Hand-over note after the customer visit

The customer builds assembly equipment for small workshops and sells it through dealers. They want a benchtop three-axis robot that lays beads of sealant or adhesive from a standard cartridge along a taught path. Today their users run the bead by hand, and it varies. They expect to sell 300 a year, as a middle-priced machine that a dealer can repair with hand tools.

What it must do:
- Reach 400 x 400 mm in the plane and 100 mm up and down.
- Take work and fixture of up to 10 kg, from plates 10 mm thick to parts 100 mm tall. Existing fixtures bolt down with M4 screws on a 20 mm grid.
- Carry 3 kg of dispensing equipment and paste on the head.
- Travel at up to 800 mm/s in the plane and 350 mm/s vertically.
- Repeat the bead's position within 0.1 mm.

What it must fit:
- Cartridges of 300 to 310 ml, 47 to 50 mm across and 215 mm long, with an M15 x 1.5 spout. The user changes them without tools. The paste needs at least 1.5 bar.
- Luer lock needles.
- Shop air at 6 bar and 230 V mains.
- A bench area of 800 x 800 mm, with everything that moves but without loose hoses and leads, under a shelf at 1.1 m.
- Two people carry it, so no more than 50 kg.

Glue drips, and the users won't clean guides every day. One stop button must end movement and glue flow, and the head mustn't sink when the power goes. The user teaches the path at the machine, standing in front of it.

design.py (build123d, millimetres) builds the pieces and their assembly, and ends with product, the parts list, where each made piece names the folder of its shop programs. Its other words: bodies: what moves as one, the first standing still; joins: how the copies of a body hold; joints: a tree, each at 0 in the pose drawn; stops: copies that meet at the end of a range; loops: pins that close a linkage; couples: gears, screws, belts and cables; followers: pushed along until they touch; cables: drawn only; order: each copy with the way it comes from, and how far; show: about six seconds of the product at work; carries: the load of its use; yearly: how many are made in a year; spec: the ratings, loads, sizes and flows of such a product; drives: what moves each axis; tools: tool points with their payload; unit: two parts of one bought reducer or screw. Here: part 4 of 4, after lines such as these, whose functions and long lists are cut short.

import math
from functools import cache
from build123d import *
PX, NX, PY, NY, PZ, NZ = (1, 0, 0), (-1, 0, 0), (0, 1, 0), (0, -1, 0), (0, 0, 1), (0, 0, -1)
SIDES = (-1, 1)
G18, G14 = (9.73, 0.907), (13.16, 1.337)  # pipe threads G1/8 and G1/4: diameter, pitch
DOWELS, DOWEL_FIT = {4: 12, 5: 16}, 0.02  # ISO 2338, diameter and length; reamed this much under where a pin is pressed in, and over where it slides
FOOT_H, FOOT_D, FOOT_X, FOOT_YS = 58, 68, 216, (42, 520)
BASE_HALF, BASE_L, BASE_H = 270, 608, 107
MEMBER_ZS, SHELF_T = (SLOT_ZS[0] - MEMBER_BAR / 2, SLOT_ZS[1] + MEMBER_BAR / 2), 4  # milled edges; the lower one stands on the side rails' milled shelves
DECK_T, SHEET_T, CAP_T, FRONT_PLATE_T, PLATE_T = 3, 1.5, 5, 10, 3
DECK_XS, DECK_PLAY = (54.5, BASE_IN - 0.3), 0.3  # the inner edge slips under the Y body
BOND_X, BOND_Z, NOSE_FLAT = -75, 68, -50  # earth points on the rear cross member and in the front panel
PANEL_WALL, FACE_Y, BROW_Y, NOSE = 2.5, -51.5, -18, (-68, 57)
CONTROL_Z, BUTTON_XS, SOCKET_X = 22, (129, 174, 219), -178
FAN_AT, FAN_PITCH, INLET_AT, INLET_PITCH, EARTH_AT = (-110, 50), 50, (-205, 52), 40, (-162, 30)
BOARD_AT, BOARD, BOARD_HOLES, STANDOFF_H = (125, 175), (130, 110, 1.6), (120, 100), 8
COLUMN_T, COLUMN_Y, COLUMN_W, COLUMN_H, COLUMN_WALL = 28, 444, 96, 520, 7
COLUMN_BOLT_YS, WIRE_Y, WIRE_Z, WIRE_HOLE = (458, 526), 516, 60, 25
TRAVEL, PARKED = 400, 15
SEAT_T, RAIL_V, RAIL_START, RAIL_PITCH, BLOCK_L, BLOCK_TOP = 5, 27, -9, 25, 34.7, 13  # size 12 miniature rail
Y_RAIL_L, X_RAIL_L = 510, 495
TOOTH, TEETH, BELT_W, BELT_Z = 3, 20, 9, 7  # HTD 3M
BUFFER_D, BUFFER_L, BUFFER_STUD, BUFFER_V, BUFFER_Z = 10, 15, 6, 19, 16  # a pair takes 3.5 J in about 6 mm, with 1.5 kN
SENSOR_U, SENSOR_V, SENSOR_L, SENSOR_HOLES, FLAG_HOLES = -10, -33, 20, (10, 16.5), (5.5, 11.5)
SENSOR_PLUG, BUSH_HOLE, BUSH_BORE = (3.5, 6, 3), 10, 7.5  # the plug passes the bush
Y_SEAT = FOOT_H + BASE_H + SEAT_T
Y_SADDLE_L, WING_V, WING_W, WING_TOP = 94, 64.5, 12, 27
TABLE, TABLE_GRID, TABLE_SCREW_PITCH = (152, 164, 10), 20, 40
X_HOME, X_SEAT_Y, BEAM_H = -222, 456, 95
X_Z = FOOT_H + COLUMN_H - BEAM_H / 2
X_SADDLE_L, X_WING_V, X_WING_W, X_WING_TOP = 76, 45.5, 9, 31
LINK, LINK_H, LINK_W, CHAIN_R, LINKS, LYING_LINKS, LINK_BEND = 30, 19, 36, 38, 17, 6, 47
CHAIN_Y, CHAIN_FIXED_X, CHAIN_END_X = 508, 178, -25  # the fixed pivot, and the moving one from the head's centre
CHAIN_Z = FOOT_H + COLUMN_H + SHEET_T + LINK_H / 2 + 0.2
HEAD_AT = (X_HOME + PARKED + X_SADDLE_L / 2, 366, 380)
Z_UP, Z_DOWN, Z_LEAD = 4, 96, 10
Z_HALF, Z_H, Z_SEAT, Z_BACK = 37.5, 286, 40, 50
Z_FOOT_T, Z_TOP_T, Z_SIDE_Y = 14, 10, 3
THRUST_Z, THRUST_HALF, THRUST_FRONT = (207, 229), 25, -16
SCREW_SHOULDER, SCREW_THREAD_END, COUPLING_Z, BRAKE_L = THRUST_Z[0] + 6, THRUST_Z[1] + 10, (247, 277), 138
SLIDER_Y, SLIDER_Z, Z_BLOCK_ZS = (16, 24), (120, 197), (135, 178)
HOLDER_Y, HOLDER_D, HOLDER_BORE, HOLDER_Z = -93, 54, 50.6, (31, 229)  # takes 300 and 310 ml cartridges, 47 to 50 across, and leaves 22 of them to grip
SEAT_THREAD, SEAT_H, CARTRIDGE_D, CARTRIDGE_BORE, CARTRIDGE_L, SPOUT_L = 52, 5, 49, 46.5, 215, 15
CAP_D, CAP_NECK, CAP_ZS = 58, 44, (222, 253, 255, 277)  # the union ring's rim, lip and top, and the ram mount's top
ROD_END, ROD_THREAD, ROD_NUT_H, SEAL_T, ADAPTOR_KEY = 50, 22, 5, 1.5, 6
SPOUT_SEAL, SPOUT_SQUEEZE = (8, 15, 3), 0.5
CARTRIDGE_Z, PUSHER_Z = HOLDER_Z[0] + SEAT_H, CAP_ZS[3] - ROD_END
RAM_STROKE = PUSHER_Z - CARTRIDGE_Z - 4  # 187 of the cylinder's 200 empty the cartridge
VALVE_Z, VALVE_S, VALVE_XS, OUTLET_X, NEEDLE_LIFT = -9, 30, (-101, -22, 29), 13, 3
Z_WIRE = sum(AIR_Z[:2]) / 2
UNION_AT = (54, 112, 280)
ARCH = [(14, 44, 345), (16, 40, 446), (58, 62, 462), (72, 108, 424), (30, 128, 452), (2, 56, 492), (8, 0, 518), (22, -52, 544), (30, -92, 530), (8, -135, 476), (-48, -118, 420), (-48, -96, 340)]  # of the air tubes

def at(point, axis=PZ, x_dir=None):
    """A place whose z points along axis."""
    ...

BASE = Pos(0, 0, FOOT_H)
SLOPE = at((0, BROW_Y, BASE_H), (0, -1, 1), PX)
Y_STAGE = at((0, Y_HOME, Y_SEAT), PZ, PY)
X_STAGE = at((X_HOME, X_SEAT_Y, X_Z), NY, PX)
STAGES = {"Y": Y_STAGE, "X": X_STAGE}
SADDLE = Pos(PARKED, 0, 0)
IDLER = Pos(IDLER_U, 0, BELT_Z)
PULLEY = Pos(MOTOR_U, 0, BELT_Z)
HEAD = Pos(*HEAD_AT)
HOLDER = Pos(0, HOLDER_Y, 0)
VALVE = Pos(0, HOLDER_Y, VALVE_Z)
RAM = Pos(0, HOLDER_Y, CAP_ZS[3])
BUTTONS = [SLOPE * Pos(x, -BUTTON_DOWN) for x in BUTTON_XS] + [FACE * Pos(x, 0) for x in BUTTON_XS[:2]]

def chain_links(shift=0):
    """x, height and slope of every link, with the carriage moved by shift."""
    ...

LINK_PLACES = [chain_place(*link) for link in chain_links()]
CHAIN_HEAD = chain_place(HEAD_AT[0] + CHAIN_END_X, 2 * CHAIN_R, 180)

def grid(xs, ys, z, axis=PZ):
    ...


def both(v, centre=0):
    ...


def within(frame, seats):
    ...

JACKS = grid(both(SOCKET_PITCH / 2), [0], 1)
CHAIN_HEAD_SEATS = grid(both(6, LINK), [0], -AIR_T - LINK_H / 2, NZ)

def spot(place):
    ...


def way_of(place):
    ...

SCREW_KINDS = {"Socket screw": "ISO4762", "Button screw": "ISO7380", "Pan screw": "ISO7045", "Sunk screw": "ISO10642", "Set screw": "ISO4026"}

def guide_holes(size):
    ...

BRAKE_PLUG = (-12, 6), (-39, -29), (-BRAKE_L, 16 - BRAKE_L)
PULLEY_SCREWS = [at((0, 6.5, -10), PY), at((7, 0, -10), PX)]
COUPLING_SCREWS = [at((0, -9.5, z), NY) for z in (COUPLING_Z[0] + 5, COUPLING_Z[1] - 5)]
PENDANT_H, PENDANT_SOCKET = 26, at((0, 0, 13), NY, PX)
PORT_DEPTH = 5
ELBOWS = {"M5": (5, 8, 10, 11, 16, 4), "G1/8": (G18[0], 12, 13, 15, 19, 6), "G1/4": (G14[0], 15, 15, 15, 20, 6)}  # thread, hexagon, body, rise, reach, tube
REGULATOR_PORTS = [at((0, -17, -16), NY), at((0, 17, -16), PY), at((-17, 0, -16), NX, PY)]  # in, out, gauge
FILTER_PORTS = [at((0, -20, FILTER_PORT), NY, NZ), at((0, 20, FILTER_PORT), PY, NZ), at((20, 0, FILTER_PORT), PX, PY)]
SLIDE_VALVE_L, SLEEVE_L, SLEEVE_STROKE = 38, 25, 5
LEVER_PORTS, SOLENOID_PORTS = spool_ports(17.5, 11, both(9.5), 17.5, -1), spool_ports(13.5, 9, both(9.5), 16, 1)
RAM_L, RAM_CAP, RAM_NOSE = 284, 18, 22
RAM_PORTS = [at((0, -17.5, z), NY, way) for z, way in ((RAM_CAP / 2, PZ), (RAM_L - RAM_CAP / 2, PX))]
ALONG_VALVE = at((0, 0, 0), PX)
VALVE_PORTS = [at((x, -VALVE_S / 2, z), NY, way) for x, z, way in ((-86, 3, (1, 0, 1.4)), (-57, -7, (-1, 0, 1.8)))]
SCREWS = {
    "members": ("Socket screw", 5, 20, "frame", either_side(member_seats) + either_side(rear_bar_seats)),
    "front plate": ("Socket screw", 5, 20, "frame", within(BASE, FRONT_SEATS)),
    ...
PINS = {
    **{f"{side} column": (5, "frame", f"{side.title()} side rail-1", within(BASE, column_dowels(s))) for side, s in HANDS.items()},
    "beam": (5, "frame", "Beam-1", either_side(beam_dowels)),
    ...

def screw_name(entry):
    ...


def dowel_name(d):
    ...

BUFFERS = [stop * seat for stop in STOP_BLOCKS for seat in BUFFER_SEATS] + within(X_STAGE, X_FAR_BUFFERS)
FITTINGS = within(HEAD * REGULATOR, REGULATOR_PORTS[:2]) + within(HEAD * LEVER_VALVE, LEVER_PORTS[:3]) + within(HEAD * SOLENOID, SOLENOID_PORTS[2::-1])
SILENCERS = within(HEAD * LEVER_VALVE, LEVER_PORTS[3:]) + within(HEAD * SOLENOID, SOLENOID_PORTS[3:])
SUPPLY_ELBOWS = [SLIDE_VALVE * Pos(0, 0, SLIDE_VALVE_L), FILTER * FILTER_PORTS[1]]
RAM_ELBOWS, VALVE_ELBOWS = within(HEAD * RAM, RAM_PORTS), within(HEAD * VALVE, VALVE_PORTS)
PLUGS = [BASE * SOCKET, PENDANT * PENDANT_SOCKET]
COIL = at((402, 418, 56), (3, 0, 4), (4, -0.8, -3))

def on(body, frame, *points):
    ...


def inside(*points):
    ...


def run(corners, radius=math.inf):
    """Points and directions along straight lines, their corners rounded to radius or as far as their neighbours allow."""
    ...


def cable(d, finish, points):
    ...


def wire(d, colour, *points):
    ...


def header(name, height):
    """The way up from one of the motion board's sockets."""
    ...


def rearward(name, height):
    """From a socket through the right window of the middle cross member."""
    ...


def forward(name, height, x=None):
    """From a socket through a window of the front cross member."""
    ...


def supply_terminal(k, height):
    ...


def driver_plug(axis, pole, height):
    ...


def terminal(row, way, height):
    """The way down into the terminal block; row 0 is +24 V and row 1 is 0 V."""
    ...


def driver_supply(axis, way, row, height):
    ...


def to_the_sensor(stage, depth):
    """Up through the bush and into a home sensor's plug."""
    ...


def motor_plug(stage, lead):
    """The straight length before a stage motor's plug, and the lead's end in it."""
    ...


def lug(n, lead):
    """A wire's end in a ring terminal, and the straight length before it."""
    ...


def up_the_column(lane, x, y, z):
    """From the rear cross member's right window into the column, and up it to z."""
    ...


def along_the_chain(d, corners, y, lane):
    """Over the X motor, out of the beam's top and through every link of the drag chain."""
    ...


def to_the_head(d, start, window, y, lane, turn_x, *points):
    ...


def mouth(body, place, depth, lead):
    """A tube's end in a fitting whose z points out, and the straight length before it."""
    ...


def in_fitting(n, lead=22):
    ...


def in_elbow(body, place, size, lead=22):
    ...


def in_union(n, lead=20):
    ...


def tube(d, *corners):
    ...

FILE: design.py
def over_the_arch(across, up, count):
    """One of the four tubes that loop from behind the Z motor over to the ram, with slack for Z's stroke."""
    corners, side = [], Vector(PX)
    for k, point in enumerate(ARCH[:count]):
        way = (Vector(ARCH[min(k + 1, len(ARCH) - 1)]) - Vector(ARCH[max(k - 1, 0)])).normalized()
        side = (side - way * side.dot(way)).normalized()
        corners += on("carriage" if k < 7 else "slide", HEAD, tuple(Vector(point) + side * across + way.cross(side) * up))
    return corners


def supply_coil():
    """The supply tube's spare turns lean on the bench."""
    def point(k):
        turn, spread = math.radians(45 * k - 45), k / 20 - 1
        splay = spread * (1.3 - math.cos(turn))
        return -84 * math.cos(turn), 11 * splay - 50 * math.sin(turn), 7 * spread * abs(math.sin(turn)) + 5 * math.sin(0.23 * k)
    return on("frame", COIL, *[point(k) for k in range(2, 42)])


COLUMN_LANES, HARNESS_TOP, CHAIN_TOP = (282, 289), COLUMN_H - 11, CHAIN_Z + 2 * CHAIN_R - HEAD_AT[2]
INLET_TABS, ROCKER_TABS = BASE_L + PLATE_T - 32, FACE_Y + 26
BUTTON_LEADS = [[spot(b * Pos(0, 0, -z)) for z in (50, 37)] for b in BUTTONS]
# Rails
#   230 V mains, 1.5 A: inlet with fuse > two-pole power switch > power supply. Earth: inlet > stud on the rear panel, and from there a lead each to the power supply
#   (whose case earths the bare floor), to the front panel, and to the rear cross member (which earths rails and deck through their masked seats).
#   Every earth lug lies under a serrated washer.
#   24 V control, 1 A: power supply (8.8 A) > motion board, which makes 5 V (pendant, step signals) and 3.3 V (controller); its suppressor diode holds the rail under 30 V while the axes brake.
#   24 V drives, 3 x 2 A: power supply > stop relay's contact > the terminal block's +24 V row > a red lead to each stepper driver, and a black one back to its 0 V row.
# Loads
#   Y, X and Z motor, 2.8 A a phase: stepper drivers 1, 2 and 3 (4.2 A peak), four cores of 0.75 mm2 and a plug at each end; step, direction and enable from the board's sockets Y, X and Z.
#   Z brake, 0.25 A, and valve solenoid, 0.125 A: a transistor each on the board, twin leads through the drag chain.
#   Home sensors, 24 V NPN: the board's opto-couplers, three cores and two plugs each. Five push buttons: board inputs, twin leads. Fan, 0.1 A: board socket.
#   Stop button: its NC contact feeds the brake, the valve solenoid and the stop relay's coil. The brake falls and the valve shuts at once, and the controller ramps X and Y down (0.14 s at most);
#   a capacitor holds the relay for 0.2 to 0.6 s, and then it cuts the drives, whatever the controller does. It closes again only after the home button, and a lead from the drive rail tells the board that it opened.
#   Stop, relay, brake, valve and fan have a different plug each.
# Air, 6 bar: slide valve (shuts off and vents) > filter > union > regulator > lever valve > ram, and union > solenoid valve > dispensing valve.
CABLES = [
    # mains and earth
    wire(2.5, "brown", (-198, INLET_TABS, 55), (-198, 46, 55), (0, 46, 55), (0, 16, 27.5), (0, ROCKER_TABS, 27.5)),
    wire(2.5, "blue", (-212, INLET_TABS, 55), (-212, 545, 55), (-193, 500, 50), (-193, 40, 50), (-20, 40, 50), (0, 14, 16.5), (0, ROCKER_TABS, 16.5)),
    wire(2.5, "brown", *supply_terminal(0, 44), (15, 56, 44), (10, 16, 27.5), (10, ROCKER_TABS, 27.5)),
    wire(2.5, "blue", *supply_terminal(1, 48), (21, 52, 48), (10, 10, 16.5), (10, ROCKER_TABS, 16.5)),
    wire(2.5, "#8fb52a", (-205, INLET_TABS, 60), (-205, 560, 60), (-205, 560, 80), (-162, 560, 80), *lug(0, 36)[::-1]),
    wire(2.5, "#8fb52a", *supply_terminal(2, 45), (-188, 156, 45), (-188, 460, 45), (-188, 500, 30), *lug(1, 12)[::-1]),
    wire(2.5, "#8fb52a", *lug(2, 22), (-162, 572, 66), (-150, 540, 42), (BOND_X, 470, 42), *lug(4, 12)[::-1]),
    wire(2.5, "#8fb52a", *lug(3, 11), (-162, 560, 5), (-182, 490, 62), (-182, 30, 62), (-110, 14, NOSE[1]), *lug(5, 21)[::-1]),
    # 24 V
    wire(2.5, "red", *supply_terminal(8, 44), (15, 290, 44), (157, 290, 44), (157, 310, 48), (157, 310, 36)),
    wire(2.5, "red", (157, 326, 36), (157, 326, 48), *terminal(0, 0, 48)),
    wire(2.5, "black", *supply_terminal(5, 50), (22, 297, 50), (140, 297, 50), (140, 350, 53), *terminal(1, 0, 53)),
    wire(2, "red", *supply_terminal(6, 36), *header("24 V", 36)[::-1]),
    wire(2, "black", *supply_terminal(4, 40), *header("0 V", 40)[::-1]),
    *[driver_supply(axis, way, row, height + 3 * row) for axis, way, height in (("Z", 2, 57), ("X", 3, 86), ("Y", 4, 92)) for row in (0, 1)],
    # the board's leads inside the base
    *[wire(4, "grey", *rearward(axis, height), *driver_plug(axis, "signals", height)) for axis, height in (("Y", 76), ("X", 70), ("Z", 63))],
    wire(3, "black", *rearward("relay", 54)[:2], (173, 318, 54), (173, 318, 36)),
    wire(1.6, "red", *[(x - 2.5, y, z) for x, y, z in rearward("relay", 58)], (152, 377, 40), *terminal(0, 1, 40)),
    wire(3, "black", *rearward("fan", 79), (header("fan", 0)[0][0], 460, 79), (150, 570, 30), (-56, 570, 30), (-56, 595, 30), (FAN_AT[0] + 30, 595, 30)),
    *[wire(3, "black", *forward(name, 44 + 4 * k), (lead[0][0], 18, lead[0][2]), *lead) for k, (name, lead) in enumerate(zip(("start", "pause", "home", "test", "step"), BUTTON_LEADS))],
    *[wire(1.6, "yellow", *[(x + 1.25 * s, y, z) for x, y, z in forward("stop", 42)], *[(BUTTON_XS[2] + 4 * s, y, CONTROL_Z) for y in (20, FACE_Y + 41)]) for s in SIDES],
    wire(4, "grey", *forward("pendant", 62, 30)[:3], (30, 30, 62), (SOCKET_X, 30, 40), (SOCKET_X, 0, CONTROL_Z), (SOCKET_X, FACE_Y + 9, CONTROL_Z)),
    # Y motor and sensor
    wire(5, "black", *driver_plug("Y", "motor", 66)[::-1], (-110, 405, 60), (-110, 460, 60), (-110, 556, 54), *motor_plug(Y_STAGE, 35)),
    cable(2.5, "black plastic", run(inside(*forward("Y home", 70, 40)) + to_the_sensor(Y_STAGE, Y_SEAT - FOOT_H - 70), 7.5)),
    # X motor and sensor
    wire(5, "black", *driver_plug("X", "motor", 44)[::-1], (13, 360, 44), (110, 360, 44), *up_the_column((110, 50), COLUMN_LANES[0] + 1, WIRE_Y + 4, 200), (COLUMN_LANES[0] + 1, WIRE_Y + 11, 400), *motor_plug(X_STAGE, 35)),
    cable(2.5, "black plastic", run(inside(*header("X home", 68), *up_the_column((188, 68), COLUMN_LANES[0], WIRE_Y - 3, HARNESS_TOP - 3.5), (190, WIRE_Y - 3, HARNESS_TOP - 3.5), (120, WIRE_Y - 3, X_Z + SENSOR_V - FOOT_H))
                                    + to_the_sensor(X_STAGE, WIRE_Y - 3 - X_SEAT_Y), 7.5)),
    # through the drag chain: valve solenoid, Z sensor, Z brake, Z motor, air
    to_the_head(3, header("valve", 50), (200, 50), WIRE_Y - 7.5, -10.5, 31, (31, 96, 304), (-54, 80, 309), (-54, 45, 309)),
    to_the_head(2.5, header("Z home", 62), (192, 62), WIRE_Y - 4, -7, 36, (36, 100, 262), (0, 74, Z_WIRE), (0, 35.5, Z_WIRE), (-26.5, 35.5, Z_WIRE), (-26.5, 0, Z_WIRE), (-26.5, 0, THRUST_Z[1] + SENSOR_PLUG[0])),
    to_the_head(3, header("brake", 56), (196, 56), WIRE_Y - 0.5, -3.5, 40, (40, 84, CHAIN_TOP), (-14, 44, 326), (-8, 34, 380), (-8, 34, Z_H - BRAKE_PLUG[2][1])),
    to_the_head(5, driver_plug("Z", "motor", 72)[::-1], (125, 72), WIRE_Y + 4.5, 1.5, 45, (45, 70, CHAIN_TOP + 8), (-8, 48, 330), (0, 34, 380), (0, 34, Z_H - BRAKE_PLUG[2][1])),
    cable(6, "clear", along_the_chain(6, [*[tuple(p - BASE.position) for _, p in in_elbow("frame", SUPPLY_ELBOWS[1], "G1/4", 104)], (COLUMN_LANES[1], WIRE_Y + 10.5, -15), (COLUMN_LANES[1], WIRE_Y + 10.5, HARNESS_TOP)], WIRE_Y + 10.5, 8.5)
          + run(on("carriage", HEAD, (CHAIN_END_X + LINK / 2, CHAIN_Y - HEAD_AT[1] + 8.5, CHAIN_TOP)) + in_union(0, CHAIN_Y - HEAD_AT[1] + 8.5 - UNION_AT[1] - 16)[::-1], 21)),

    # air on the head
    tube(6, in_union(1), on("carriage", HEAD, (89, 64, 250), (89, 60, 198)), in_fitting(0, 20)[::-1]),
    tube(6, in_fitting(1, 54), on("carriage", HEAD, (89, 88, 338), (118, 92, 303.5)), in_fitting(4)[:1]),
    tube(6, in_union(2), on("carriage", HEAD, (-54, 84, 254)), in_fitting(5)[:1]),
    tube(6, in_fitting(3, 34), on("carriage", HEAD, (66, -44, 296), (58, 36, 300)), over_the_arch(3.2, 3.2, 8), in_elbow("slide", RAM_ELBOWS[1], "G1/8", 46)[::-1]),
    tube(6, in_fitting(2, 28), on("carriage", HEAD, (72, -38, 290), (64, 44, 293)), over_the_arch(3.2, -3.2, 11), in_elbow("slide", RAM_ELBOWS[0], "G1/8", 40)[::-1]),
    *[tube(4, in_fitting(6 + k, 18 + 6 * k), on("carriage", HEAD, (-38, -26 - 6 * k, 300 + 6 * k), (-36, 36, 330 + 6 * k)), over_the_arch(-2.4, up, 12),
           on("slide", HEAD, (-62 - 5 * k, -64, 250), (-62 - 5 * k, -52, 52), (-66 - 5 * k, -100, 34)), in_elbow("slide", VALVE_ELBOWS[1 - k], "M5", 16)[::-1]) for k, up in enumerate((-2.4, 2.4))],
    # on the bench: the air supply's tube and the pendant's lead
    tube(6, in_elbow("frame", SUPPLY_ELBOWS[0], "G1/4", 26), supply_coil()),
    cable(6, "black rubber", run(mouth("frame", PLUGS[1] * Pos(0, 0, 48), 0, 36)
                                 + on("frame", Pos(), (-222, -88, 118), (-250, -112, 18), (-318, -20, 3), (-326, 260, 3), (-384, 260, 3), (-366, 20, 3), (-236, -146, 8), (-186, -160, 30))
                                 + mouth("frame", PLUGS[0] * Pos(0, 0, 48), 0, 24)[::-1])),
]


# ---- Pieces
def made(name, material, finish, **more):
    return {name: {"folder": name.lower().replace(" ", "_"), "material": material, "finish": finish, **more}}


def thread(male, d, pitch, place, start, end):
    return {"male": male, "d": d, "pitch": pitch, "from": spot(place * Pos(0, 0, start)), "to": spot(place * Pos(0, 0, end))}


def female(places, d, pitch, depth):
    return [thread(False, d, pitch, p, 0, -depth) for p in places]


def male(d, pitch, start, end):
    return [thread(True, d, pitch, Pos(), start, end)]


def nut_thread(d, pitch, height):
    return [thread(False, d, pitch, Pos(), 0, height)]


def unit(bought, *parts):
    """The parts of one bought unit: name, material, finish, grams and threads."""
    return {name: {"bought": bought, "material": material, "finish": finish, "grams": grams, **({"threads": threads[0]} if threads else {})} for name, material, finish, grams, *threads in parts}


def bearing(name, bought, grams):
    return unit(bought, (f"{name} inner", "bearing steel", "ground steel", 0.3 * grams), (f"{name} outer", "bearing steel", "ground steel", 0.7 * grams))


def guide(axis, size, length, grams):
    return unit(f"profile rail and carriage miniature {size}, standard, {length} long", (f"{axis} rail", "bearing steel", "ground steel", round(grams[0] * length)),
                (f"{axis} guide block", "bearing steel", "ground steel", grams[1], female(guide_holes(size), 3, 0.5, 3.5)))


def elbow(name, size, finish, grams):
    d, tube = ELBOWS[size][0], ELBOWS[size][5]
    return unit(f"one-touch air elbow, {size} stud, for {tube} mm tube", (name, "PBT and brass", finish, grams, male(d, {5: 0.8, G18[0]: G18[1], G14[0]: G14[1]}[d], 0, -min(PORT_DEPTH, 0.7 * d))))


EXTRUDED, MILLED, BENT, SILVER = "aluminium 6063-T6", "aluminium 6061-T6", "aluminium 5052-H32", "aluminium"
BLACK, STAINLESS = "#19191b anodised aluminium", "stainless steel 304"
PIECES = {}
for piece in ("Left side rail", "Right side rail", "Cross member", "Front panel", "Left column", "Right column", "Beam", "Beam cover", "Y body", "Y cover", "Z cover"):
    PIECES |= made(piece, EXTRUDED, SILVER)
for piece in ("Rear bar", "Front plate", "Left end cap", "Right end cap", "Cover block", "Y end plate", "Motor plate", "Stop block", "Belt block", "Belt keeper", "Y saddle", "X saddle", "Table",
              "Carriage plate", "Z base", "Z foot", "Z top", "Thrust block", "Bearing retainer", "Slider", "Yoke", "Tool plate", "Valve bracket"):
    PIECES |= made(piece, MILLED, SILVER)
for piece in ("Deck", "Floor", "Rear panel", "Column cap", "Beam top sheet", "Beam bottom sheet", "Motor hatch", "Z side cover", "Nameplate"):
    PIECES |= made(piece, BENT, SILVER)
for piece in ("Flag", "Air bracket", "Chain bracket", "Filter bracket"):
    PIECES |= made(piece, STAINLESS, "stainless steel")
HOLDER_THREAD = (HOLDER_D, 1.5, Pos(), CAP_ZS[0], HOLDER_Z[1])
FOOT_THREAD = (SEAT_THREAD, 1, Pos(), HOLDER_Z[0], HOLDER_Z[0] + SEAT_H)
PIECES |= {
    **made("Slot strip", "PVC", "#c9cacc plastic", flexible=True),
    **made("Coupling guard", BENT, BLACK),
    **made("Motion board", "FR4", "green plastic"),
    **made("Idler axle", "stainless steel 303", "stainless steel"),
    **made("Post", "stainless steel 303", "stainless steel"),
    **made("Clamp base", MILLED, BLACK),
    **made("Clamp strap", MILLED, BLACK),
    **made("Thumb nut", MILLED, "#2a9fd6 anodised aluminium"),
    **made("Holder tube", MILLED, BLACK, threads=[thread(True, *HOLDER_THREAD), thread(False, *FOOT_THREAD)]),
    **made("Holder seat", MILLED, BLACK, threads=[thread(True, *FOOT_THREAD)]),
    **made("Union ring", MILLED, BLACK, threads=[thread(False, *HOLDER_THREAD)]),
    **made("Ram mount", MILLED, BLACK),
    **made("Pusher", "acetal (POM)", "white plastic"),
    **made("Adaptor", "brass C360", "brass"),
    **{screw_name(entry): {"bought": f"{SCREW_KINDS[entry[0]]} M{entry[1]}x{entry[2]}", "finish": "stainless steel"} for entry in SCREWS.values()},
    "Nut M3": {"bought": "ISO4032 M3"},
    "Nut M4": {"bought": "ISO4032 M4"},
    "Lock nut M4": {"bought": "ISO10511 M4"},
    "Axle nut": {"bought": "ISO4035 M5"},
    **{dowel_name(d): {"bought": f"ISO2338 {d}x{length}"} for d, length in DOWELS.items()},
    **unit("serrated lock washer DIN 6798 A, M4, 4.3 x 8 x 0.5", ("Serrated washer", "stainless spring steel 301", "stainless steel", 0.14)),
    "Foot nut": {"bought": "ISO4032 M12"},
    "Rod nut": {"bought": "ISO4035 M10x1.25"},
    **unit("levelling foot M12, base 68, 500 kg", ("Foot pad", "PA6-GF30", "black plastic", 90), ("Foot stud", "steel", "zinc steel", 55, male(12, 1.75, -17, 20))),
    **unit("self-clinching nut M12, shank 17", ("Foot insert", "steel", "zinc steel", 18, [thread(False, 12, 1.75, Pos(), -3, 8.5)])),
    **unit("stainless momentary button, M19 x 1 barrel, 1 NO, 24 V 3 A", ("Push button", STAINLESS, "stainless steel", 22, male(19, 1, 0, -16)), ("Button nut", "brass", "nickel", 3, nut_thread(19, 1, 3))),
    **unit("emergency stop button 16 mm, 30 mm head, twist release, 1 NC, with guard", ("Stop body", "PC", "#f0a81c plastic", 22, male(16, 1, 0, -14)), ("Stop head", "PC", "#d8232a plastic", 6),
           ("Stop nut", "PA6", "black plastic", 1, nut_thread(16, 1, 4))),
    **unit("mains rocker switch with red lamp, 2-pole, 16 A 230 V, snaps into 28.5 x 22", ("Power switch", "PA6", "black plastic", 11), ("Power rocker", "PC", "#e3261c plastic", 2)),
    **unit("D-sub socket, shell size E, 15 poles, panel mount", ("Pendant socket", "steel and PBT", "nickel", 7)),
    **unit("D-sub jack post M3 x 5 + 7", ("Jack post", "brass", "nickel", 1, male(3, 0.5, 0, -7) + female([Pos(0, 0, 5)], 3, 0.5, 4))),
    **unit("moulded D-sub plug of the pendant's lead, 15 poles", ("Pendant plug", "PVC", "black plastic", 22, [thread(True, 3, 0.5, jack, 5, 1.7) for jack in JACKS])),
    **unit("teach pendant 5 V 1 W, with screen and keypad", ("Pendant case", "ABS", "#34353a plastic", 330, female(within(PENDANT_SOCKET, JACKS), 3, 0.5, 8)), ("Pendant screen", "glass", "#7f86c8 plastic", 50), ("Pendant keypad", "polyester", "#b9d3e4 plastic", 20)),
    **unit("IEC appliance inlet C14, 10 A, with fuse, screwed, 6.3 mm tabs", ("Mains inlet", "PA6", "black plastic", 18)),
    **unit("axial fan 60 x 60 x 25, 24 V, 2 W, 38 m3/h", ("Fan", "PBT-GF30", "black plastic", 55)),
    **unit("ring terminal M4, 1.5 mm2", ("Earth lug", "copper", "tin", 1)),
    **unit("enclosed power supply 24 V 200 W, 8.8 A, 215 x 115 x 30", ("Power supply", "aluminium", "aluminium", 660, female(grid(both(75), both(25), 0, NZ), 4, 0.7, 5))),
    **unit("microstepping driver 20 to 50 V, 4.2 A peak, 118 x 75.5 x 34", ("Stepper driver", "aluminium", "black paint", 260), ("Driver plugs", "PA6", "#3f9b55 plastic", 20)),
    **unit("power relay, 24 V DC coil of 600 ohms, 30 A AgSnO2 contact for inrush loads, flange mount", ("Stop relay", "PBT", "black plastic", 35)),
    **unit("distribution terminal block, 2 poles of 5 bridged ways, 2.5 mm2, 24 A", ("Terminal block", "PA6", "white plastic", 28)),
    **unit("male-female hexagon standoff M3 x 8 + 4, 5.5 across flats, brass", ("Standoff", "brass", "brass", 1.6, male(3, 0.5, 0, -4) + female([Pos(0, 0, STANDOFF_H)], 3, 0.5, 5))),
    **guide("Y", 12, Y_RAIL_L, (0.65, 34)),
    **guide("X", 12, X_RAIL_L, (0.65, 34)),
    **guide("Z", 15, THRUST_Z[0] - Z_FOOT_T, (1.06, 59)),
    **unit("NEMA stepper motor 23, 56 x 56, D shaft 8, 1.2 N m, 2.8 A, with keyed plug", ("Stage motor", "laminated steel", "black paint", 560), ("Stage motor shaft", "steel", "ground steel", 140),
           ("Stage motor plug", "PA6", "white plastic", 2)),
    **unit("NEMA stepper motor 23, D shaft 8, 1.2 N m, 2.8 A, with 24 V spring-applied brake and keyed plug", ("Z motor", "laminated steel", "black paint", 1250), ("Z motor shaft", "steel", "ground steel", 140),
           ("Z motor plug", "PA6", "black plastic", 3)),
    **unit("timing pulley HTD 3M, 20 teeth, 9 mm belt, bore 8", ("Pulley", "aluminium 6061", "aluminium", 9, [thread(False, 3, 0.5, s, 0.4, -2.5) for s in PULLEY_SCREWS])),
    "Belt": {"bought": "timing belt round-tooth 3 mm, 9 wide, 1044 long, steel cords", "material": "rubber", "finish": "black rubber", "grams": 24, "flexible": True},
    **unit("toothed idler HTD 3M, 20 teeth, 9 mm belt, on two sealed ball bearings, bore 5", ("Idler", "aluminium 6061", "aluminium", 8), ("Idler bearing", "bearing steel", "ground steel", 2)),
    **bearing("Thrust bearing", "angular contact ball bearing 7000, 10 x 26 x 8", 19),
    **bearing("Floating bearing", "BEARING 608", 12),
    "Idler circlip": {"bought": "external circlip 5 x 0.6", "material": "spring steel", "finish": "blackened steel", "grams": 0.1, "flexible": True},
    "Screw circlip": {"bought": "external circlip 8 x 0.8", "material": "spring steel", "finish": "blackened steel", "grams": 0.2, "flexible": True},
    **unit("rubber sleeve grommet for a 10 mm hole, 8 long", ("Cable bush", "rubber", "black rubber", 0.4)),
    **unit("rubber sleeve grommet for a 25 mm hole, 33 long", ("Harness bush", "rubber", "black rubber", 4)),
    **unit("rubber edging strip for 4 mm sheet, 290 long", ("Window edging", "rubber", "black rubber", 4)),
    **unit("rubber edging strip for 5 mm sheet, 133 long", ("Beam edging", "rubber", "black rubber", 1.5)),
    **unit("self-adhesive rubber strip 7 x 1, 115 long", ("Column edging", "rubber", "black rubber", 1)),
    **unit("copper sealing ring for G1/4, 13.5 x 17 x 1.5", ("Adaptor seal", "copper", "copper", 1.1)),
    **unit("flat rubber sealing washer, FKM, {} x {} x {}".format(*SPOUT_SEAL), ("Spout seal", "rubber FKM", "black rubber", 0.7)),
    **unit("stop buffer of polyurethane rubber, 90 Shore A, 10 x 15, with a steel stud M4 x 6", ("Buffer", "rubber", "black rubber", 2.2, male(4, 0.7, 0, -BUFFER_STUD))),
    **unit("stop buffer of polyurethane rubber, 90 Shore A, 10 x 10, with a steel stud M4 x 6", ("Z bumper", "rubber", "black rubber", 1.7, male(4, 0.7, 0, -BUFFER_STUD))),
    **unit("slotted photo sensor 24 V, NPN, 5 mm slot, with keyed plug", ("Home sensor", "PC", "black plastic", 3), ("Sensor plug", "PA6", "white plastic", 0.1)),
    **unit("drag chain 15 x 26, R38, pitch 30, with end brackets", ("Chain foot", "PA6-GF30", "black plastic", 7), ("Chain link", "PA6-GF30", "black plastic", 8), ("Chain head", "PA6-GF30", "black plastic", 7)),
    **unit("beam coupling 20 x 30, bores 8 and 8, 2 N m", ("Coupling", "aluminium 7075", "aluminium", 20, [thread(False, 4, 0.7, s, 0.3, -5.5) for s in COUPLING_SCREWS])),
    **unit("ball screw and nut 12 x 10, thread 198 long, ends machined", ("Ball screw", "bearing steel", "grey steel", 190, male(10, 1, THRUST_Z[1] - 1, SCREW_THREAD_END)), ("Ball nut", "bearing steel", "grey steel", 137)),
    **unit("bearing lock nut M10 x 1", ("Bearing lock nut", "steel", "blackened steel", 6, nut_thread(10, 1, 8))),
    **unit("eye bolt DIN 444 M4 x 30", ("Swing bolt", STAINLESS, "stainless steel", 4, [thread(True, 4, 0.7, at((0, 0, 0), NY), 10, 30)])),
    **unit("sealant cartridge 300 ml", ("Cartridge", "HDPE", "white plastic", 42, male(15, 1.5, CARTRIDGE_Z - SPOUT_L, CARTRIDGE_Z - 2)), ("Cartridge piston", "HDPE", "white plastic", 8)),
    **unit("round air cylinder 32 x 200, 482 N at 6 bar", ("Ram barrel", STAINLESS, "stainless steel", 380, male(26, 1.5, 0, -RAM_NOSE) + female(RAM_PORTS, *G18, PORT_DEPTH)),
           ("Ram rod", STAINLESS, "chrome", 300, male(10, 1.25, ROD_THREAD - ROD_END, -ROD_END))),
    **unit("dispensing valve for paste, with double-acting air cylinder 20 x 3 and stroke adjuster, 6 bar", ("Valve block", STAINLESS, "stainless steel", 330, female([Pos(0, 0, VALVE_S / 2)], *G14, 8)),
           ("Valve actuator", "aluminium", "#2a9fd6 anodised aluminium", 150, female(VALVE_PORTS, 5, 0.8, 4) + [thread(False, 8, 0.5, ALONG_VALVE, VALVE_XS[0], VALVE_XS[0] + 10)]), ("Valve needle", "stainless steel 420", "ground steel", 25),
           ("Valve adjuster", "aluminium", "aluminium", 9, [thread(True, 8, 0.5, ALONG_VALVE, VALVE_XS[0], VALVE_XS[0] + 10)])),
    **elbow("Valve elbow", "M5", "white plastic", 4),
    **elbow("Vent elbow", "M5", "black plastic", 4),
    **elbow("Ram elbow", "G1/8", "black plastic", 10),
    **elbow("Supply elbow", "G1/4", "white plastic", 17),
    **unit("air regulator G1/8, 0.5 to 9 bar, panel mount", ("Regulator", "zinc and POM", "black plastic", 130, male(28, 1.5, 0, 9) + female(REGULATOR_PORTS, *G18, PORT_DEPTH)),
           ("Regulator ring", "POM", "black plastic", 4, nut_thread(28, 1.5, 6))),
    **unit("hand lever air valve 5/2, G1/8, with detent", ("Lever valve", "aluminium", "#e6e0d6 paint", 110, female(LEVER_PORTS, *G18, PORT_DEPTH)), ("Lever valve head", "PA6", "black plastic", 40),
           ("Lever valve cap", "PA6", "black plastic", 6)),
    **unit("pneumatic solenoid valve 5/2, G1/8, 24 V DC, 3 W, with keyed plug", ("Solenoid valve", "aluminium", "aluminium", 70, female(SOLENOID_PORTS, *G18, PORT_DEPTH)), ("Solenoid coil", "PA6", "black plastic", 42),
           ("Solenoid plug", "PA6", "black plastic", 8)),
    **unit("one-touch air fitting, straight, G1/8 stud, for 6 mm tube", ("Air fitting", "brass", "nickel", 8, male(*G18, 0, -PORT_DEPTH))),
    **unit("one-touch air fitting, straight, G1/8 stud, for 4 mm tube", ("Small air fitting", "brass", "nickel", 9, male(*G18, 0, -PORT_DEPTH))),
    "Cable tie": {"bought": "nylon cable tie, 3.6 wide, trimmed", "material": "PA6", "finish": "black plastic", "grams": 0.3, "flexible": True},
    "Motor tie": {"bought": "nylon cable tie, 3.6 x 300, trimmed", "material": "PA6", "finish": "black plastic", "grams": 1.1, "flexible": True},
    **unit("sintered air silencer G1/8", ("Silencer", "bronze", "brass", 6, male(*G18, 0, -PORT_DEPTH))),
    **unit("regulator pressure gauge, 41 dial, 10 bar, G1/8 stud", ("Gauge", "steel", "black paint", 50, male(*G18, 0, -PORT_DEPTH)), ("Gauge dial", "aluminium", "white paint", 2)),
    **unit("push-in Y union, 6 mm tube", ("Air union", "PBT", "white plastic", 9)),
    **unit("air filter-regulator G1/4, 0.5 to 9 bar, panel mount", ("Filter body", "zinc and POM", "black plastic", 180, male(28, 1.5, 0, 9) + female(FILTER_PORTS[:2], *G14, PORT_DEPTH) + female(FILTER_PORTS[2:], *G18, PORT_DEPTH)
                                                                    + female([Pos(0, 0, -36)], 32, 1.5, 8) + female([Pos(0, 0, -30)], 8, 1, 6)),
           ("Filter bowl", "PC", "clear", 16, male(32, 1.5, -36, -44)), ("Filter element", "HDPE", "white plastic", 8, male(8, 1, -30, -36))),
    **unit("ring nut M28 x 1.5 for a panel-mounted regulator", ("Filter ring", "POM", "#d8232a plastic", 4, nut_thread(28, 1.5, 6))),
    **unit("hand slide air valve 3/2, G1/4, shuts off and vents", ("Slide valve", "brass", "nickel", 38, male(*G14, 0, -PORT_DEPTH) + female([Pos(0, 0, SLIDE_VALVE_L)], *G14, PORT_DEPTH)),
           ("Slide valve sleeve", "aluminium", "#1f7fd0 anodised aluminium", 18)),
}


# ---- Bodies
def named(piece, *numbers):
    return [f"{piece}-{n}" for n in numbers]


def one(*pieces):
    return [f"{piece}-1" for piece in pieces]


def numbered(sets, name):
    """The copies of each set, counted on through all sets of the same piece."""
    copies, counted = {}, {}
    for key, entry in sets.items():
        first = counted.get(name(entry), 0)
        counted[name(entry)] = first + len(entry[-1])
        copies[key] = named(name(entry), *range(first + 1, first + len(entry[-1]) + 1))
    return copies


SCREW_COPIES, PIN_COPIES = numbered(SCREWS, screw_name), numbered(PINS, lambda entry: dowel_name(entry[0]))
ROLLING_LINKS, CHAIN_HINGES = range(LYING_LINKS, LINKS), range(LYING_LINKS, LINKS + 1)
BODIES = {
    "frame": [],
    "table": one("Y saddle", "Table", "Belt block", "Belt keeper", "Flag") + named("Y guide block", 1, 2, 3, 4),
    "carriage": one("X saddle", "Carriage plate", "Chain bracket", "Z base", "Z foot", "Z top", "Thrust block", "Bearing retainer", "Z cover", "Z rail", "Z motor", "Z motor plug", "Floating bearing outer",
                    "Air bracket", "Regulator", "Regulator ring", "Lever valve", "Lever valve head", "Lever valve cap", "Solenoid valve", "Solenoid coil", "Solenoid plug", "Gauge", "Gauge dial", "Air union", "Cable tie")
    + ["Belt block-2", "Belt keeper-2", "Flag-2", "Home sensor-3", "Sensor plug-3", "Cable bush-3"] + named("X guide block", 1, 2, 3, 4) + named("Z side cover", 1, 2) + named("Thrust bearing outer", 1, 2) + named("Z bumper", 1, 2, 3, 4)
    + named("Air fitting", *range(1, 7)) + named("Small air fitting", 1, 2) + named("Silencer", 1, 2, 3, 4) + one("Coupling guard") + named("Motor tie", 1, 2),
    "slide": one("Slider", "Yoke", "Ball nut", "Tool plate", "Clamp base", "Clamp strap", "Swing bolt", "Thumb nut", "Holder tube", "Holder seat", "Union ring", "Ram mount", "Cartridge", "Ram barrel", "Adaptor",
                 "Adaptor seal", "Spout seal", "Valve bracket", "Valve block", "Valve actuator", "Valve adjuster", "Vent elbow")
    + ["Flag-3"] + named("Z guide block", 1, 2) + named("Post", 1, 2) + named("Valve elbow", 1, 2) + named("Ram elbow", 1, 2) + named("Lock nut M4", 5, 6) + named("Cable tie", 2, 3, 4, 5),
    "Z screw": one("Ball screw", "Coupling", "Z motor shaft", "Bearing lock nut", "Floating bearing inner", "Screw circlip") + named("Thrust bearing inner", 1, 2),
    "ram": one("Ram rod", "Rod nut", "Pusher"),
    "cartridge piston": one("Cartridge piston"),
    "needle": one("Valve needle"),
    **{f"{axis} pulley": [f"Pulley-{n}", f"Stage motor shaft-{n}"] for n, axis in enumerate(STAGES, 1)},
    **{f"{axis} idler": [f"Idler-{n}"] for n, axis in enumerate(STAGES, 1)},
    **{f"link {k + 1}": named("Chain link", k + 1) for k in ROLLING_LINKS},
    "chain head": one("Chain head") + named("Nut M3", 3, 4),
}
for key, entry in SCREWS.items():
    if entry[3] != "frame":
        BODIES[entry[3]] += SCREW_COPIES[key]
for key, entry in PINS.items():
    if entry[1] != "frame":
        BODIES[entry[1]] += PIN_COPIES[key]


# ---- Order of assembly
def put(copies, way=PZ, travel=60):
    return [{"put": [copies] if isinstance(copies, str) else copies, "from": list(way), "travel": travel}]


def begin(*copies):
    return [{"put": list(copies)}]


def built(name, steps, way, travel=80):
    return [{"group": name, "steps": steps}] + put("@" + name, way, travel)


def by_ways(copies, places, travel):
    """One step for each way that these copies come from."""
    ways = {}
    for copy, place in zip(copies, places):
        ways.setdefault(tuple(way_of(place)), []).append(copy)
    return [step for way, alike in ways.items() for step in put(alike, way, travel)]


def fasten(*keys):
    return [step for key in keys for step in by_ways(SCREW_COPIES[key], SCREWS[key][4], SCREWS[key][2] + 14)]


def bolt_on(key):
    """A column's bolts are lowered into the open base, and go in from its inside."""
    return [{"put": SCREW_COPIES[key], "path": [[c * (SCREWS[key][2] + 14) for c in way_of(SCREWS[key][4][0])], [0, 0, 130]]}]


def dowel(*keys):
    return [step for key in keys for step in by_ways(PIN_COPIES[key], PINS[key][3], 20)]


def each(piece, places, first=1, travel=25):
    return [step for n, place in enumerate(places, first) for step in put(f"{piece}-{n}", way_of(place), travel)]


def opposite(way):
    return [-c for c in way]


def buffers(pair):
    return put(named("Buffer", 2 * pair - 1, 2 * pair), way_of(BUFFERS[2 * pair - 1]), 15)


def motor_steps(axis, n, way):
    up = way_of(STAGES[axis])
    motor = begin(f"Stage motor-{n}", f"Stage motor shaft-{n}", f"Stage motor plug-{n}") + put(f"Motor plate-{n}", up) + fasten(f"{axis} motor") + put(f"Pulley-{n}", up) + fasten(f"{axis} pulley")
    return built(f"{axis} motor", motor, way, 130) + fasten(f"{axis} motor plate")


def stage_steps(axis, n):
    stage = STAGES[axis]
    up, down, home = way_of(stage), opposite(way_of(stage)), way_of(stage * at((0, 0, 0), NX))
    stop = (begin(f"Stop block-{n}") + put(f"Idler axle-{n}", down, 30) + put(f"Axle nut-{n}", up, 15) + put([f"Idler-{n}", f"Idler bearing-{n}"], down, 30) + put(f"Idler circlip-{n}", down, 10)
            + fasten(f"{axis} jack") + buffers(n) + put([f"Home sensor-{n}", f"Sensor plug-{n}"], up, 20) + fasten(f"{axis} sensor"))
    saddle = begin(f"{axis} saddle-1") + put(f"Flag-{n}", home, 20) + fasten(f"{axis} flag")
    # the belt is an open length: it is led round pulley and idler, and its ends are clamped while it is slack and held up clear of the rails
    clamp = [{"put": [f"Belt-{n}"], "in_place": "wound"}] + put(f"Belt block-{n}", up, 30) + built(f"{axis} keeper", begin(f"Belt keeper-{n}") + fasten(f"{axis} belt clamp"), up, 30)
    return (put(named(f"{axis} rail", 1, 2), up, 30) + fasten(f"{axis} rails") + put(named(f"{axis} guide block", 2, 4), home, 120) + put(named(f"{axis} guide block", 1, 3), home, 70)
            + put(f"Cable bush-{n}", up, 20) + built(f"{axis} stop", stop, up, 40) + fasten(f"{axis} stop") + clamp
            + built(f"{axis} saddle", saddle, up, 40) + fasten(f"{axis} blocks", f"{axis} belt block"))


def bond_steps(washer, lug, screws):
    return [step for copy in (f"Serrated washer-{washer}", f"Earth lug-{lug}", f"Serrated washer-{washer + 1}") for step in put(copy, PY, 15)] + fasten(screws)


def deck_step(n, s, tilt=4, slide=17):
    """Taken out, a deck tilts about its inner edge, slips from under the Y body, lifts and comes forward."""
    out = [round(s * slide * math.cos(math.radians(tilt)), 3), 0, round(slide * math.sin(math.radians(tilt)), 3)]
    return [{"put": [f"Deck-{n}"], "turn": {"at": spot(BASE * Pos(s * DECK_XS[0], 0, MEMBER_ZS[1])), "axis": list(PY), "angle": -s * tilt}, "path": [out, [0, 0, 25], [0, -680, 0]]}]


PANEL_STEPS = (begin("Front panel-1") + put("Nameplate-1", way_of(SLOPE), 10)
               + [step for n, b in enumerate(BUTTONS, 1) for step in put(f"Push button-{n}", way_of(b), 50) + put(f"Button nut-{n}", opposite(way_of(b)), 70)]
               + put(one("Stop body", "Stop head"), NY) + put("Stop nut-1", PY) + put(one("Power switch", "Power rocker"), NY, 40)
               + put("Pendant socket-1", NY, 20) + put(named("Jack post", 1, 2), NY, 15) + put(named("Nut M3", 1, 2), PY, 15) + bond_steps(6, 6, "panel earth"))
REAR_STEPS = (begin("Rear panel-1") + put("Mains inlet-1", PY, 45) + fasten("inlet") + put("Fan-1", NY) + fasten("fan", "earth") + put(named("Lock nut M4", 1, 2, 3, 4), NY, 20)
              + [step for copy in ("Serrated washer-1", "Earth lug-1", "Serrated washer-2", "Nut M4-1", *named("Earth lug", 2, 3, 4), "Serrated washer-3", "Nut M4-2") for step in put(copy, NY, 20)])
FLOOR_STEPS = (begin("Floor-1") + put("Power supply-1") + fasten("supply") + [step for n in (1, 2, 3) for step in put([f"Stepper driver-{n}", f"Driver plugs-{n}"])]
               + put(one("Stop relay", "Terminal block") + named("Standoff", 1, 2, 3, 4)) + put("Motion board-1") + fasten("electrics"))
SCREW_STEPS = (begin("Ball screw-1", "Ball nut-1") + built("yoke", begin("Yoke-1") + put("Flag-3", PZ, 20) + fasten("Z flag"), PZ, 150)
               + put(one("Floating bearing inner", "Floating bearing outer"), NZ, 20) + put("Screw circlip-1", NZ, 10) + put("Z foot-1", NZ, 30)
               + built("thrust block", begin("Thrust block-1") + put(named("Z bumper", 1, 2), NZ, 15) + put(["Home sensor-3", "Sensor plug-3"], NX, 20) + fasten("Z sensor"), PZ)
               + [step for n in (1, 2) for step in put([f"Thrust bearing inner-{n}", f"Thrust bearing outer-{n}"])]
               + put("Bearing retainer-1") + put("Coupling guard-1") + fasten("retainer") + put("Bearing lock nut-1") + put(named("Z bumper", 3, 4), PZ, 15))
Z_STEPS = (begin("Z base-1") + dowel("Z base") + put("Z rail-1", NY, 30) + fasten("Z rail") + put("Z guide block-1", PZ, 190) + put("Z guide block-2", PZ, 150) + put("Slider-1", NY, 30) + fasten("Z blocks")
           + built("ball screw", SCREW_STEPS, NY) + fasten("Z foot", "thrust block", "yoke", "ball nut") + put("Z top-1", NY) + fasten("Z top") + put("Coupling-1")
           + put(one("Z motor", "Z motor shaft", "Z motor plug")) + fasten("Z motor", "coupling")
           + put("Z side cover-1", NX, 20) + put("Z side cover-2", PX, 20) + fasten("Z sides") + put("Z cover-1", NY, 40) + fasten("Z cover"))
AIR_STEPS = (begin("Air bracket-1") + put("Regulator-1", NX) + put("Regulator ring-1", PX) + put(one("Gauge", "Gauge dial"), NY, 30)
             + put(one("Lever valve", "Lever valve head", "Lever valve cap"), PX) + put(one("Solenoid valve", "Solenoid coil", "Solenoid plug"), NX) + fasten("lever valve", "solenoid")
             + each("Air fitting", FITTINGS[:6]) + each("Small air fitting", FITTINGS[6:]) + each("Silencer", SILENCERS))
TOOL_STEPS = (begin("Tool plate-1") + put("Clamp base-1", NY) + fasten("clamp") + put(named("Post", 1, 2), NY, 20) + put("Valve bracket-1", NY, 30) + fasten("posts"))
RAM_STEPS = (begin("Ram mount-1") + put("Union ring-1") + put(one("Ram barrel", "Ram rod"), PZ, 70) + put("Rod nut-1", NZ, 40) + put("Pusher-1", NZ, 40)
             + each("Ram elbow", RAM_ELBOWS) + put("Vent elbow-1", NX, 20))
BEAM_STEPS = (begin("Beam-1") + dowel("beam") + put("Beam top sheet-1", PZ, 15) + put("Beam bottom sheet-1", NZ, 15) + fasten("beam sheets") + put("Beam edging-1", PZ, 15)
              + motor_steps("X", 2, PY) + stage_steps("X", 2))
FILTER_STEPS = (put("Filter bracket-1", PX) + fasten("filter bracket") + put(one("Filter body", "Filter bowl", "Filter element"), NZ, 45) + put("Filter ring-1")
                + put(["Gauge-2", "Gauge dial-2"], PX, 30) + put(one("Slide valve", "Slide valve sleeve"), NY, 30) + each("Supply elbow", SUPPLY_ELBOWS))
ORDER = (
    begin("Left side rail-1") + put(named("Cross member", 1, 2, 3), PX) + built("rear bar", begin("Rear bar-1") + dowel("rear bar"), PX) + put("Right side rail-1", PX) + fasten("members")
    + put(named("Window edging", *range(1, 10)), PY, 20) + bond_steps(4, 5, "frame earth") + dowel("left column", "right column")
    + put(named("Foot insert", 1, 2, 3, 4), PZ, 20) + put(named("Slot strip", 1, 2), NX, 15) + put(named("Slot strip", 3, 4), PX, 15) + put("Front plate-1", NY) + fasten("front plate")
    + built("electrics", FLOOR_STEPS, NZ, 110) + fasten("floor")
    + [step for n in (1, 2, 3, 4) for step in built(f"foot {n}", begin(f"Foot pad-{n}", f"Foot stud-{n}") + put(f"Foot nut-{n}", PZ, 30), NZ, 30)]
    + built("front panel", PANEL_STEPS, NY) + put("Left end cap-1", NX, 20) + put("Right end cap-1", PX, 20) + fasten("end caps")
    + built("rear panel", REAR_STEPS, PY) + fasten("rear panel")
    + built("Y body", begin("Y body-1") + motor_steps("Y", 1, NZ), PZ, 100) + fasten("Y body") + stage_steps("Y", 1) + built("far stop", begin("Stop block-3") + buffers(3), PZ, 40) + fasten("far stop")
    + put("Y cover-1", NY, 600) + put("Y end plate-1", NY, 20) + put("Y end plate-2", PY, 40) + fasten("Y ends", "Y cover") + dowel("table") + put("Table-1") + fasten("table")
    + put("Left column-1", NX) + bolt_on("left column") + built("beam", BEAM_STEPS, PX) + fasten("beam left")
    + built("right column", begin("Right column-1") + put("Column edging-1", NX, 15), PX) + bolt_on("right column") + fasten("beam right") + put("Harness bush-1", NX, 45)
    + put("Motor hatch-1", PY, 15) + fasten("hatch") + put(named("Column cap", 1, 2), PZ, 20) + fasten("column caps")
    + put("Cover block-1", NY, 30) + built("X far stop", begin("Cover block-2") + buffers(4), NY, 30) + fasten("cover blocks") + put("Beam cover-1", NY, 30) + fasten("beam cover")
    + dowel("carriage plate") + put("Carriage plate-1", NY, 30) + fasten("carriage plate") + dowel("Z unit") + built("Z unit", Z_STEPS, NY) + fasten("Z unit")
    + put("Chain foot-1", PZ, 30) + fasten("chain foot") + put("Chain bracket-1", PX, 130) + fasten("chain bracket") + put("Chain head-1", NZ, 25) + fasten("chain head") + put(named("Nut M3", 3, 4), NZ, 15)
    # the links are snapped together one by one, and their bars opened for the cables
    + [{"put": [link], "in_place": "opened"} for link in named("Chain link", *range(1, LINKS + 1))]
    + built("air valves", AIR_STEPS, PZ, 220) + fasten("air bracket") + put("Cable bush-3", PY, 15)
    + built("tool plate", TOOL_STEPS, NY) + fasten("tool plate")
    + put(one("Valve block", "Valve actuator", "Valve needle", "Valve adjuster"), NY) + fasten("valve") + each("Valve elbow", VALVE_ELBOWS) + put("Adaptor seal-1", PZ, 15) + put("Adaptor-1", PZ, 30) + put("Spout seal-1", PZ, 20)
    + built("holder", begin("Holder tube-1") + put("Holder seat-1", NZ, 20), NY) + put("Clamp strap-1", NY) + put("Swing bolt-1", PX, 30) + fasten("clamp pins")
    + put(named("Lock nut M4", 5, 6), NZ, 15) + put("Thumb nut-1", NY, 30) + put(one("Cartridge", "Cartridge piston"), PZ, 240) + built("ram", RAM_STEPS, PZ)
    # the union hangs on its three tubes, and the six small ties on the tubes that they bundle
    + put("Air union-1", PZ) + [{"put": named("Cable tie", *range(1, 7)) + named("Motor tie", 1, 2), "in_place": "tied"}] + FILTER_STEPS
    # the base is wired from above, and the decks close it last
    + deck_step(1, -1) + deck_step(2, 1) + fasten("decks") + put(one("Pendant case", "Pendant screen", "Pendant keypad"))
    + put(named("Jack post", 3, 4), way_of(PLUGS[1]), 15) + each("Pendant plug", PLUGS)
)


# ---- Joints and show
def chain_angles(shift):
    slopes = [link[2] for link in chain_links(shift)] + [180]
    return [slopes[k] - slopes[k - 1] for k in CHAIN_HINGES]


def joint(name, kind, on, moves, place, axis, **more):
    return {"name": name, "type": kind, "on": on, "moves": moves, "at": spot(place), "axis": list(axis), **more}


def traverse(start, end, seconds, y=None, step=5):
    """An X move in short steps, in which the drag chain rolls along; y gives the table's place at each X."""
    shifts = range(start, end + (1 if end > start else -1), step if end > start else -step)[1:]
    return [{"move": {"X": x, **({"Y": y(x)} if y else {}), **{f"chain {k + 1}": round(a - rest, 3) for k, a, rest in zip(CHAIN_HINGES, chain_angles(x), chain_angles(0))}},
             "seconds": round(seconds / len(shifts), 3), "steady": True} for x in shifts]


STAGE_RANGE = [-PARKED, TRAVEL - PARKED]
NOZZLE = HEAD * VALVE * Pos(OUTLET_X, 0, -VALVE_S / 2 - 22)
BEAD_X, BEAD_Y = (100, 210), (110, 210)  # a 2 mm bead, 420 mm long, takes 1.3 ml: the ram goes 0.8 mm
SHOW = (traverse(0, BEAD_X[0], 0.8, lambda x: BEAD_Y[0] * x / BEAD_X[0])
        + [{"move": {"Z": Z_DOWN - 2}, "seconds": 0.6}, {"move": {"valve": NEEDLE_LIFT, "ram": 0.05}, "seconds": 0.2}]
        + traverse(*BEAD_X, 0.8) + [{"move": {"Y": BEAD_Y[1], "ram": 0.4}, "seconds": 0.7}] + traverse(*BEAD_X[::-1], 0.8) + [{"move": {"Y": BEAD_Y[0], "ram": 0.8}, "seconds": 0.7}]
        + [{"move": {"valve": 0}, "seconds": 0.2}, {"move": {"Z": 0}, "seconds": 0.5}] + traverse(BEAD_X[0], 0, 0.8, lambda x: BEAD_Y[0] * x / BEAD_X[0]))

product = {
    "name": "Benchtop three-axis cartridge dispensing robot",
    "yearly": 300,
    "pieces": PIECES,
    "bodies": BODIES,
    "joins": [
        *[[f"Slot strip-{n}", "Left side rail-1" if n < 3 else "Right side rail-1", "snap"] for n in (1, 2, 3, 4)],
        *[[f"Foot insert-{n}", "Left side rail-1" if n < 3 else "Right side rail-1", "press"] for n in (1, 2, 3, 4)],
        ["Nameplate-1", "Front panel-1", "glue"],
        ["Power switch-1", "Front panel-1", "snap"],
        *[[f"Cable bush-{n}", wall, "press"] for n, wall in enumerate(one("Y body", "Beam", "Air bracket"), 1)],
        ["Harness bush-1", "Right side rail-1", "press"],
        # an edging strip is pushed on bit by bit, and grips the edge between its lips
        *[[f"Window edging-{n + 1}", f"Cross member-{n // 3 + 1}", "snap"] for n in range(9)],
        ["Beam edging-1", "Beam-1", "snap"],
        ["Column edging-1", "Right column-1", "glue"],
        *[[f"Motor tie-{n}", "Z motor-1", "tie"] for n in (1, 2)],
        *[[copy, entry[2], "press"] for key, entry in PINS.items() for copy in PIN_COPIES[key]],
        ["Pendant case-1", "Deck-1", "rests"],
        *[[f"Idler circlip-{n}", f"Idler axle-{n}", "snap"] for n in (1, 2)],
        ["Floating bearing outer-1", "Z foot-1", "press"],
        ["Screw circlip-1", "Ball screw-1", "snap"],
        ["Clamp strap-1", "Holder tube-1", "clamp"],
    ],
    "joints": [
        joint("Y", "slide", "frame", "table", Y_STAGE * SADDLE * Pos(Y_SADDLE_L / 2, 0, BLOCK_TOP), PY, range=STAGE_RANGE),
        joint("X", "slide", "frame", "carriage", X_STAGE * SADDLE * Pos(X_SADDLE_L / 2, 0, BLOCK_TOP), PX, range=STAGE_RANGE),
        joint("Z", "slide", "carriage", "slide", HEAD * Pos(0, SLIDER_Y[1], sum(Z_BLOCK_ZS) / 2), NZ, range=[-Z_UP, Z_DOWN]),
        # the cylinder could go 200; the cartridge's bottom ends its stroke
        joint("ram", "slide", "slide", "ram", HEAD * RAM, NZ, range=[0, RAM_STROKE]),
        joint("cartridge piston", "slide", "slide", "cartridge piston", HEAD * HOLDER * Pos(0, 0, PUSHER_Z), NZ, range=[0, RAM_STROKE], holds_by="load"),
        joint("valve", "slide", "slide", "needle", HEAD * VALVE, NX, range=[0, NEEDLE_LIFT]),
        joint("Z screw", "hinge", "carriage", "Z screw", HEAD * Pos(0, 0, SCREW_SHOULDER), PZ),
        *[joint(f"{axis} {name}", "hinge", "frame", f"{axis} {name}", stage * place, way_of(stage)) for axis, stage in STAGES.items() for name, place in (("pulley", PULLEY), ("idler", IDLER))],
        *[joint(f"chain {k + 1}", "hinge", f"link {k}" if k > LYING_LINKS else "frame", f"link {k + 1}" if k < LINKS else "chain head", (LINK_PLACES + [CHAIN_HEAD])[k], PY, range=[round(-rest - 0.3, 1), round(LINK_BEND - rest, 1)], limp=True)
          for k, rest in zip(CHAIN_HINGES, chain_angles(0))],
    ],
    "loops": [{"between": ["chain head", "carriage"], "at": spot(CHAIN_HEAD * seat), "axis": list(PZ)} for seat in CHAIN_HEAD_SEATS],

    "stops": [
        *[{"joint": axis, "at": end, "between": [f"{axis} saddle-1", f"Buffer-{2 * n + 4 * k}"]} for n, axis in enumerate(STAGES, 1) for k, end in enumerate(STAGE_RANGE)],
        {"joint": "Z", "at": -Z_UP, "between": ["Slider-1", "Z bumper-1"]},
        {"joint": "Z", "at": Z_DOWN, "between": ["Slider-1", "Z bumper-3"]},
        {"joint": "ram", "at": 0, "between": ["Ram rod-1", "Ram barrel-1"]},
        {"joint": "cartridge piston", "at": RAM_STROKE, "between": ["Cartridge piston-1", "Cartridge-1"]},
        {"joint": "valve", "at": 0, "between": ["Valve needle-1", "Valve block-1"]},
        {"joint": "valve", "at": NEEDLE_LIFT, "between": ["Valve needle-1", "Valve adjuster-1"]},
    ],
    # the paste's pressure and the piston's friction keep it on the pusher; it stays down when the ram goes back
    "followers": [{"joint": "cartridge piston", "between": ["Cartridge piston-1", "Pusher-1"], "toward": -1}],
    "couples": [
        # the motor's pulley drives the saddle through the clamped belt, 60 mm a turn; the couple names them the other way round, as it does screw and nut
        *[{"follows": f"{axis} pulley", "drive": axis, "ratio": -360 / (TEETH * TOOTH), "between": [f"Pulley-{n}", f"Belt block-{n}"], "belt": f"Belt-{n}"} for n, axis in enumerate(STAGES, 1)],
        *[{"follows": f"{axis} idler", "drive": f"{axis} pulley", "between": [f"Idler-{n}", f"Pulley-{n}"], "belt": f"Belt-{n}"} for n, axis in enumerate(STAGES, 1)],
        {"follows": "Z screw", "drive": "Z", "ratio": 360 / Z_LEAD, "between": ["Ball screw-1", "Ball nut-1"], "unit": True},
    ],
    # X and Y: 1.2 N m held and half of it running, on a pulley of 9.55 radius. Z: a third of it running, through a 10 mm lead, which is 225 N up to 200 mm/s.
    # A stepper's torque falls with speed, so each axis reaches its top speed only lightly loaded; the ram is switched by the hand lever, not by the controller
    "drives": [
        *[{"joint": axis, "by": [f"Stage motor-{n}", f"Stage motor shaft-{n}"], "rated": 62, "peak": 125, "speed": 800} for n, axis in enumerate(STAGES, 1)],
        {"joint": "Z", "by": one("Z motor", "Z motor shaft"), "rated": 225, "peak": 670, "speed": 350, "brake": True},
        {"joint": "ram", "by": one("Ram barrel", "Ram rod"), "rated": 336, "peak": 482, "speed": 50},
        {"joint": "valve", "by": one("Valve actuator", "Valve needle"), "rated": 120, "peak": 175, "speed": 100},
    ],
    "tools": [{"on": "Valve block-1", "at": spot(NOZZLE), "payload_kg": 3},
              {"on": "Table-1", "at": spot(Y_STAGE * SADDLE * Pos(Y_SADDLE_L / 2, 0, WING_TOP + TABLE[2])), "payload_kg": 10}],
    "carries": [{"on": ["Table-1"], "newtons": 100}],
    "cables": CABLES,
    # every screw on table, carriage and head, and every set screw, goes in with medium threadlocker, which no join names
    "order": ORDER,
    "show": SHOW,
    "spec": {"grams": 43000, "volts": 230, "watts": 300, "mates": [["Adaptor-1", "M15x1.5"], ["Table-1", "M4"]],
             "flows": [{"of": "sealant", "bar": 2.85, "in": spot(HEAD * HOLDER * Pos(0, 0, CARTRIDGE_Z)), "out": spot(NOZZLE * Pos(0, 0, 2)), "open": {"valve": NEEDLE_LIFT}, "shut": {"valve": 0}, "bore": 2.5}]},
}
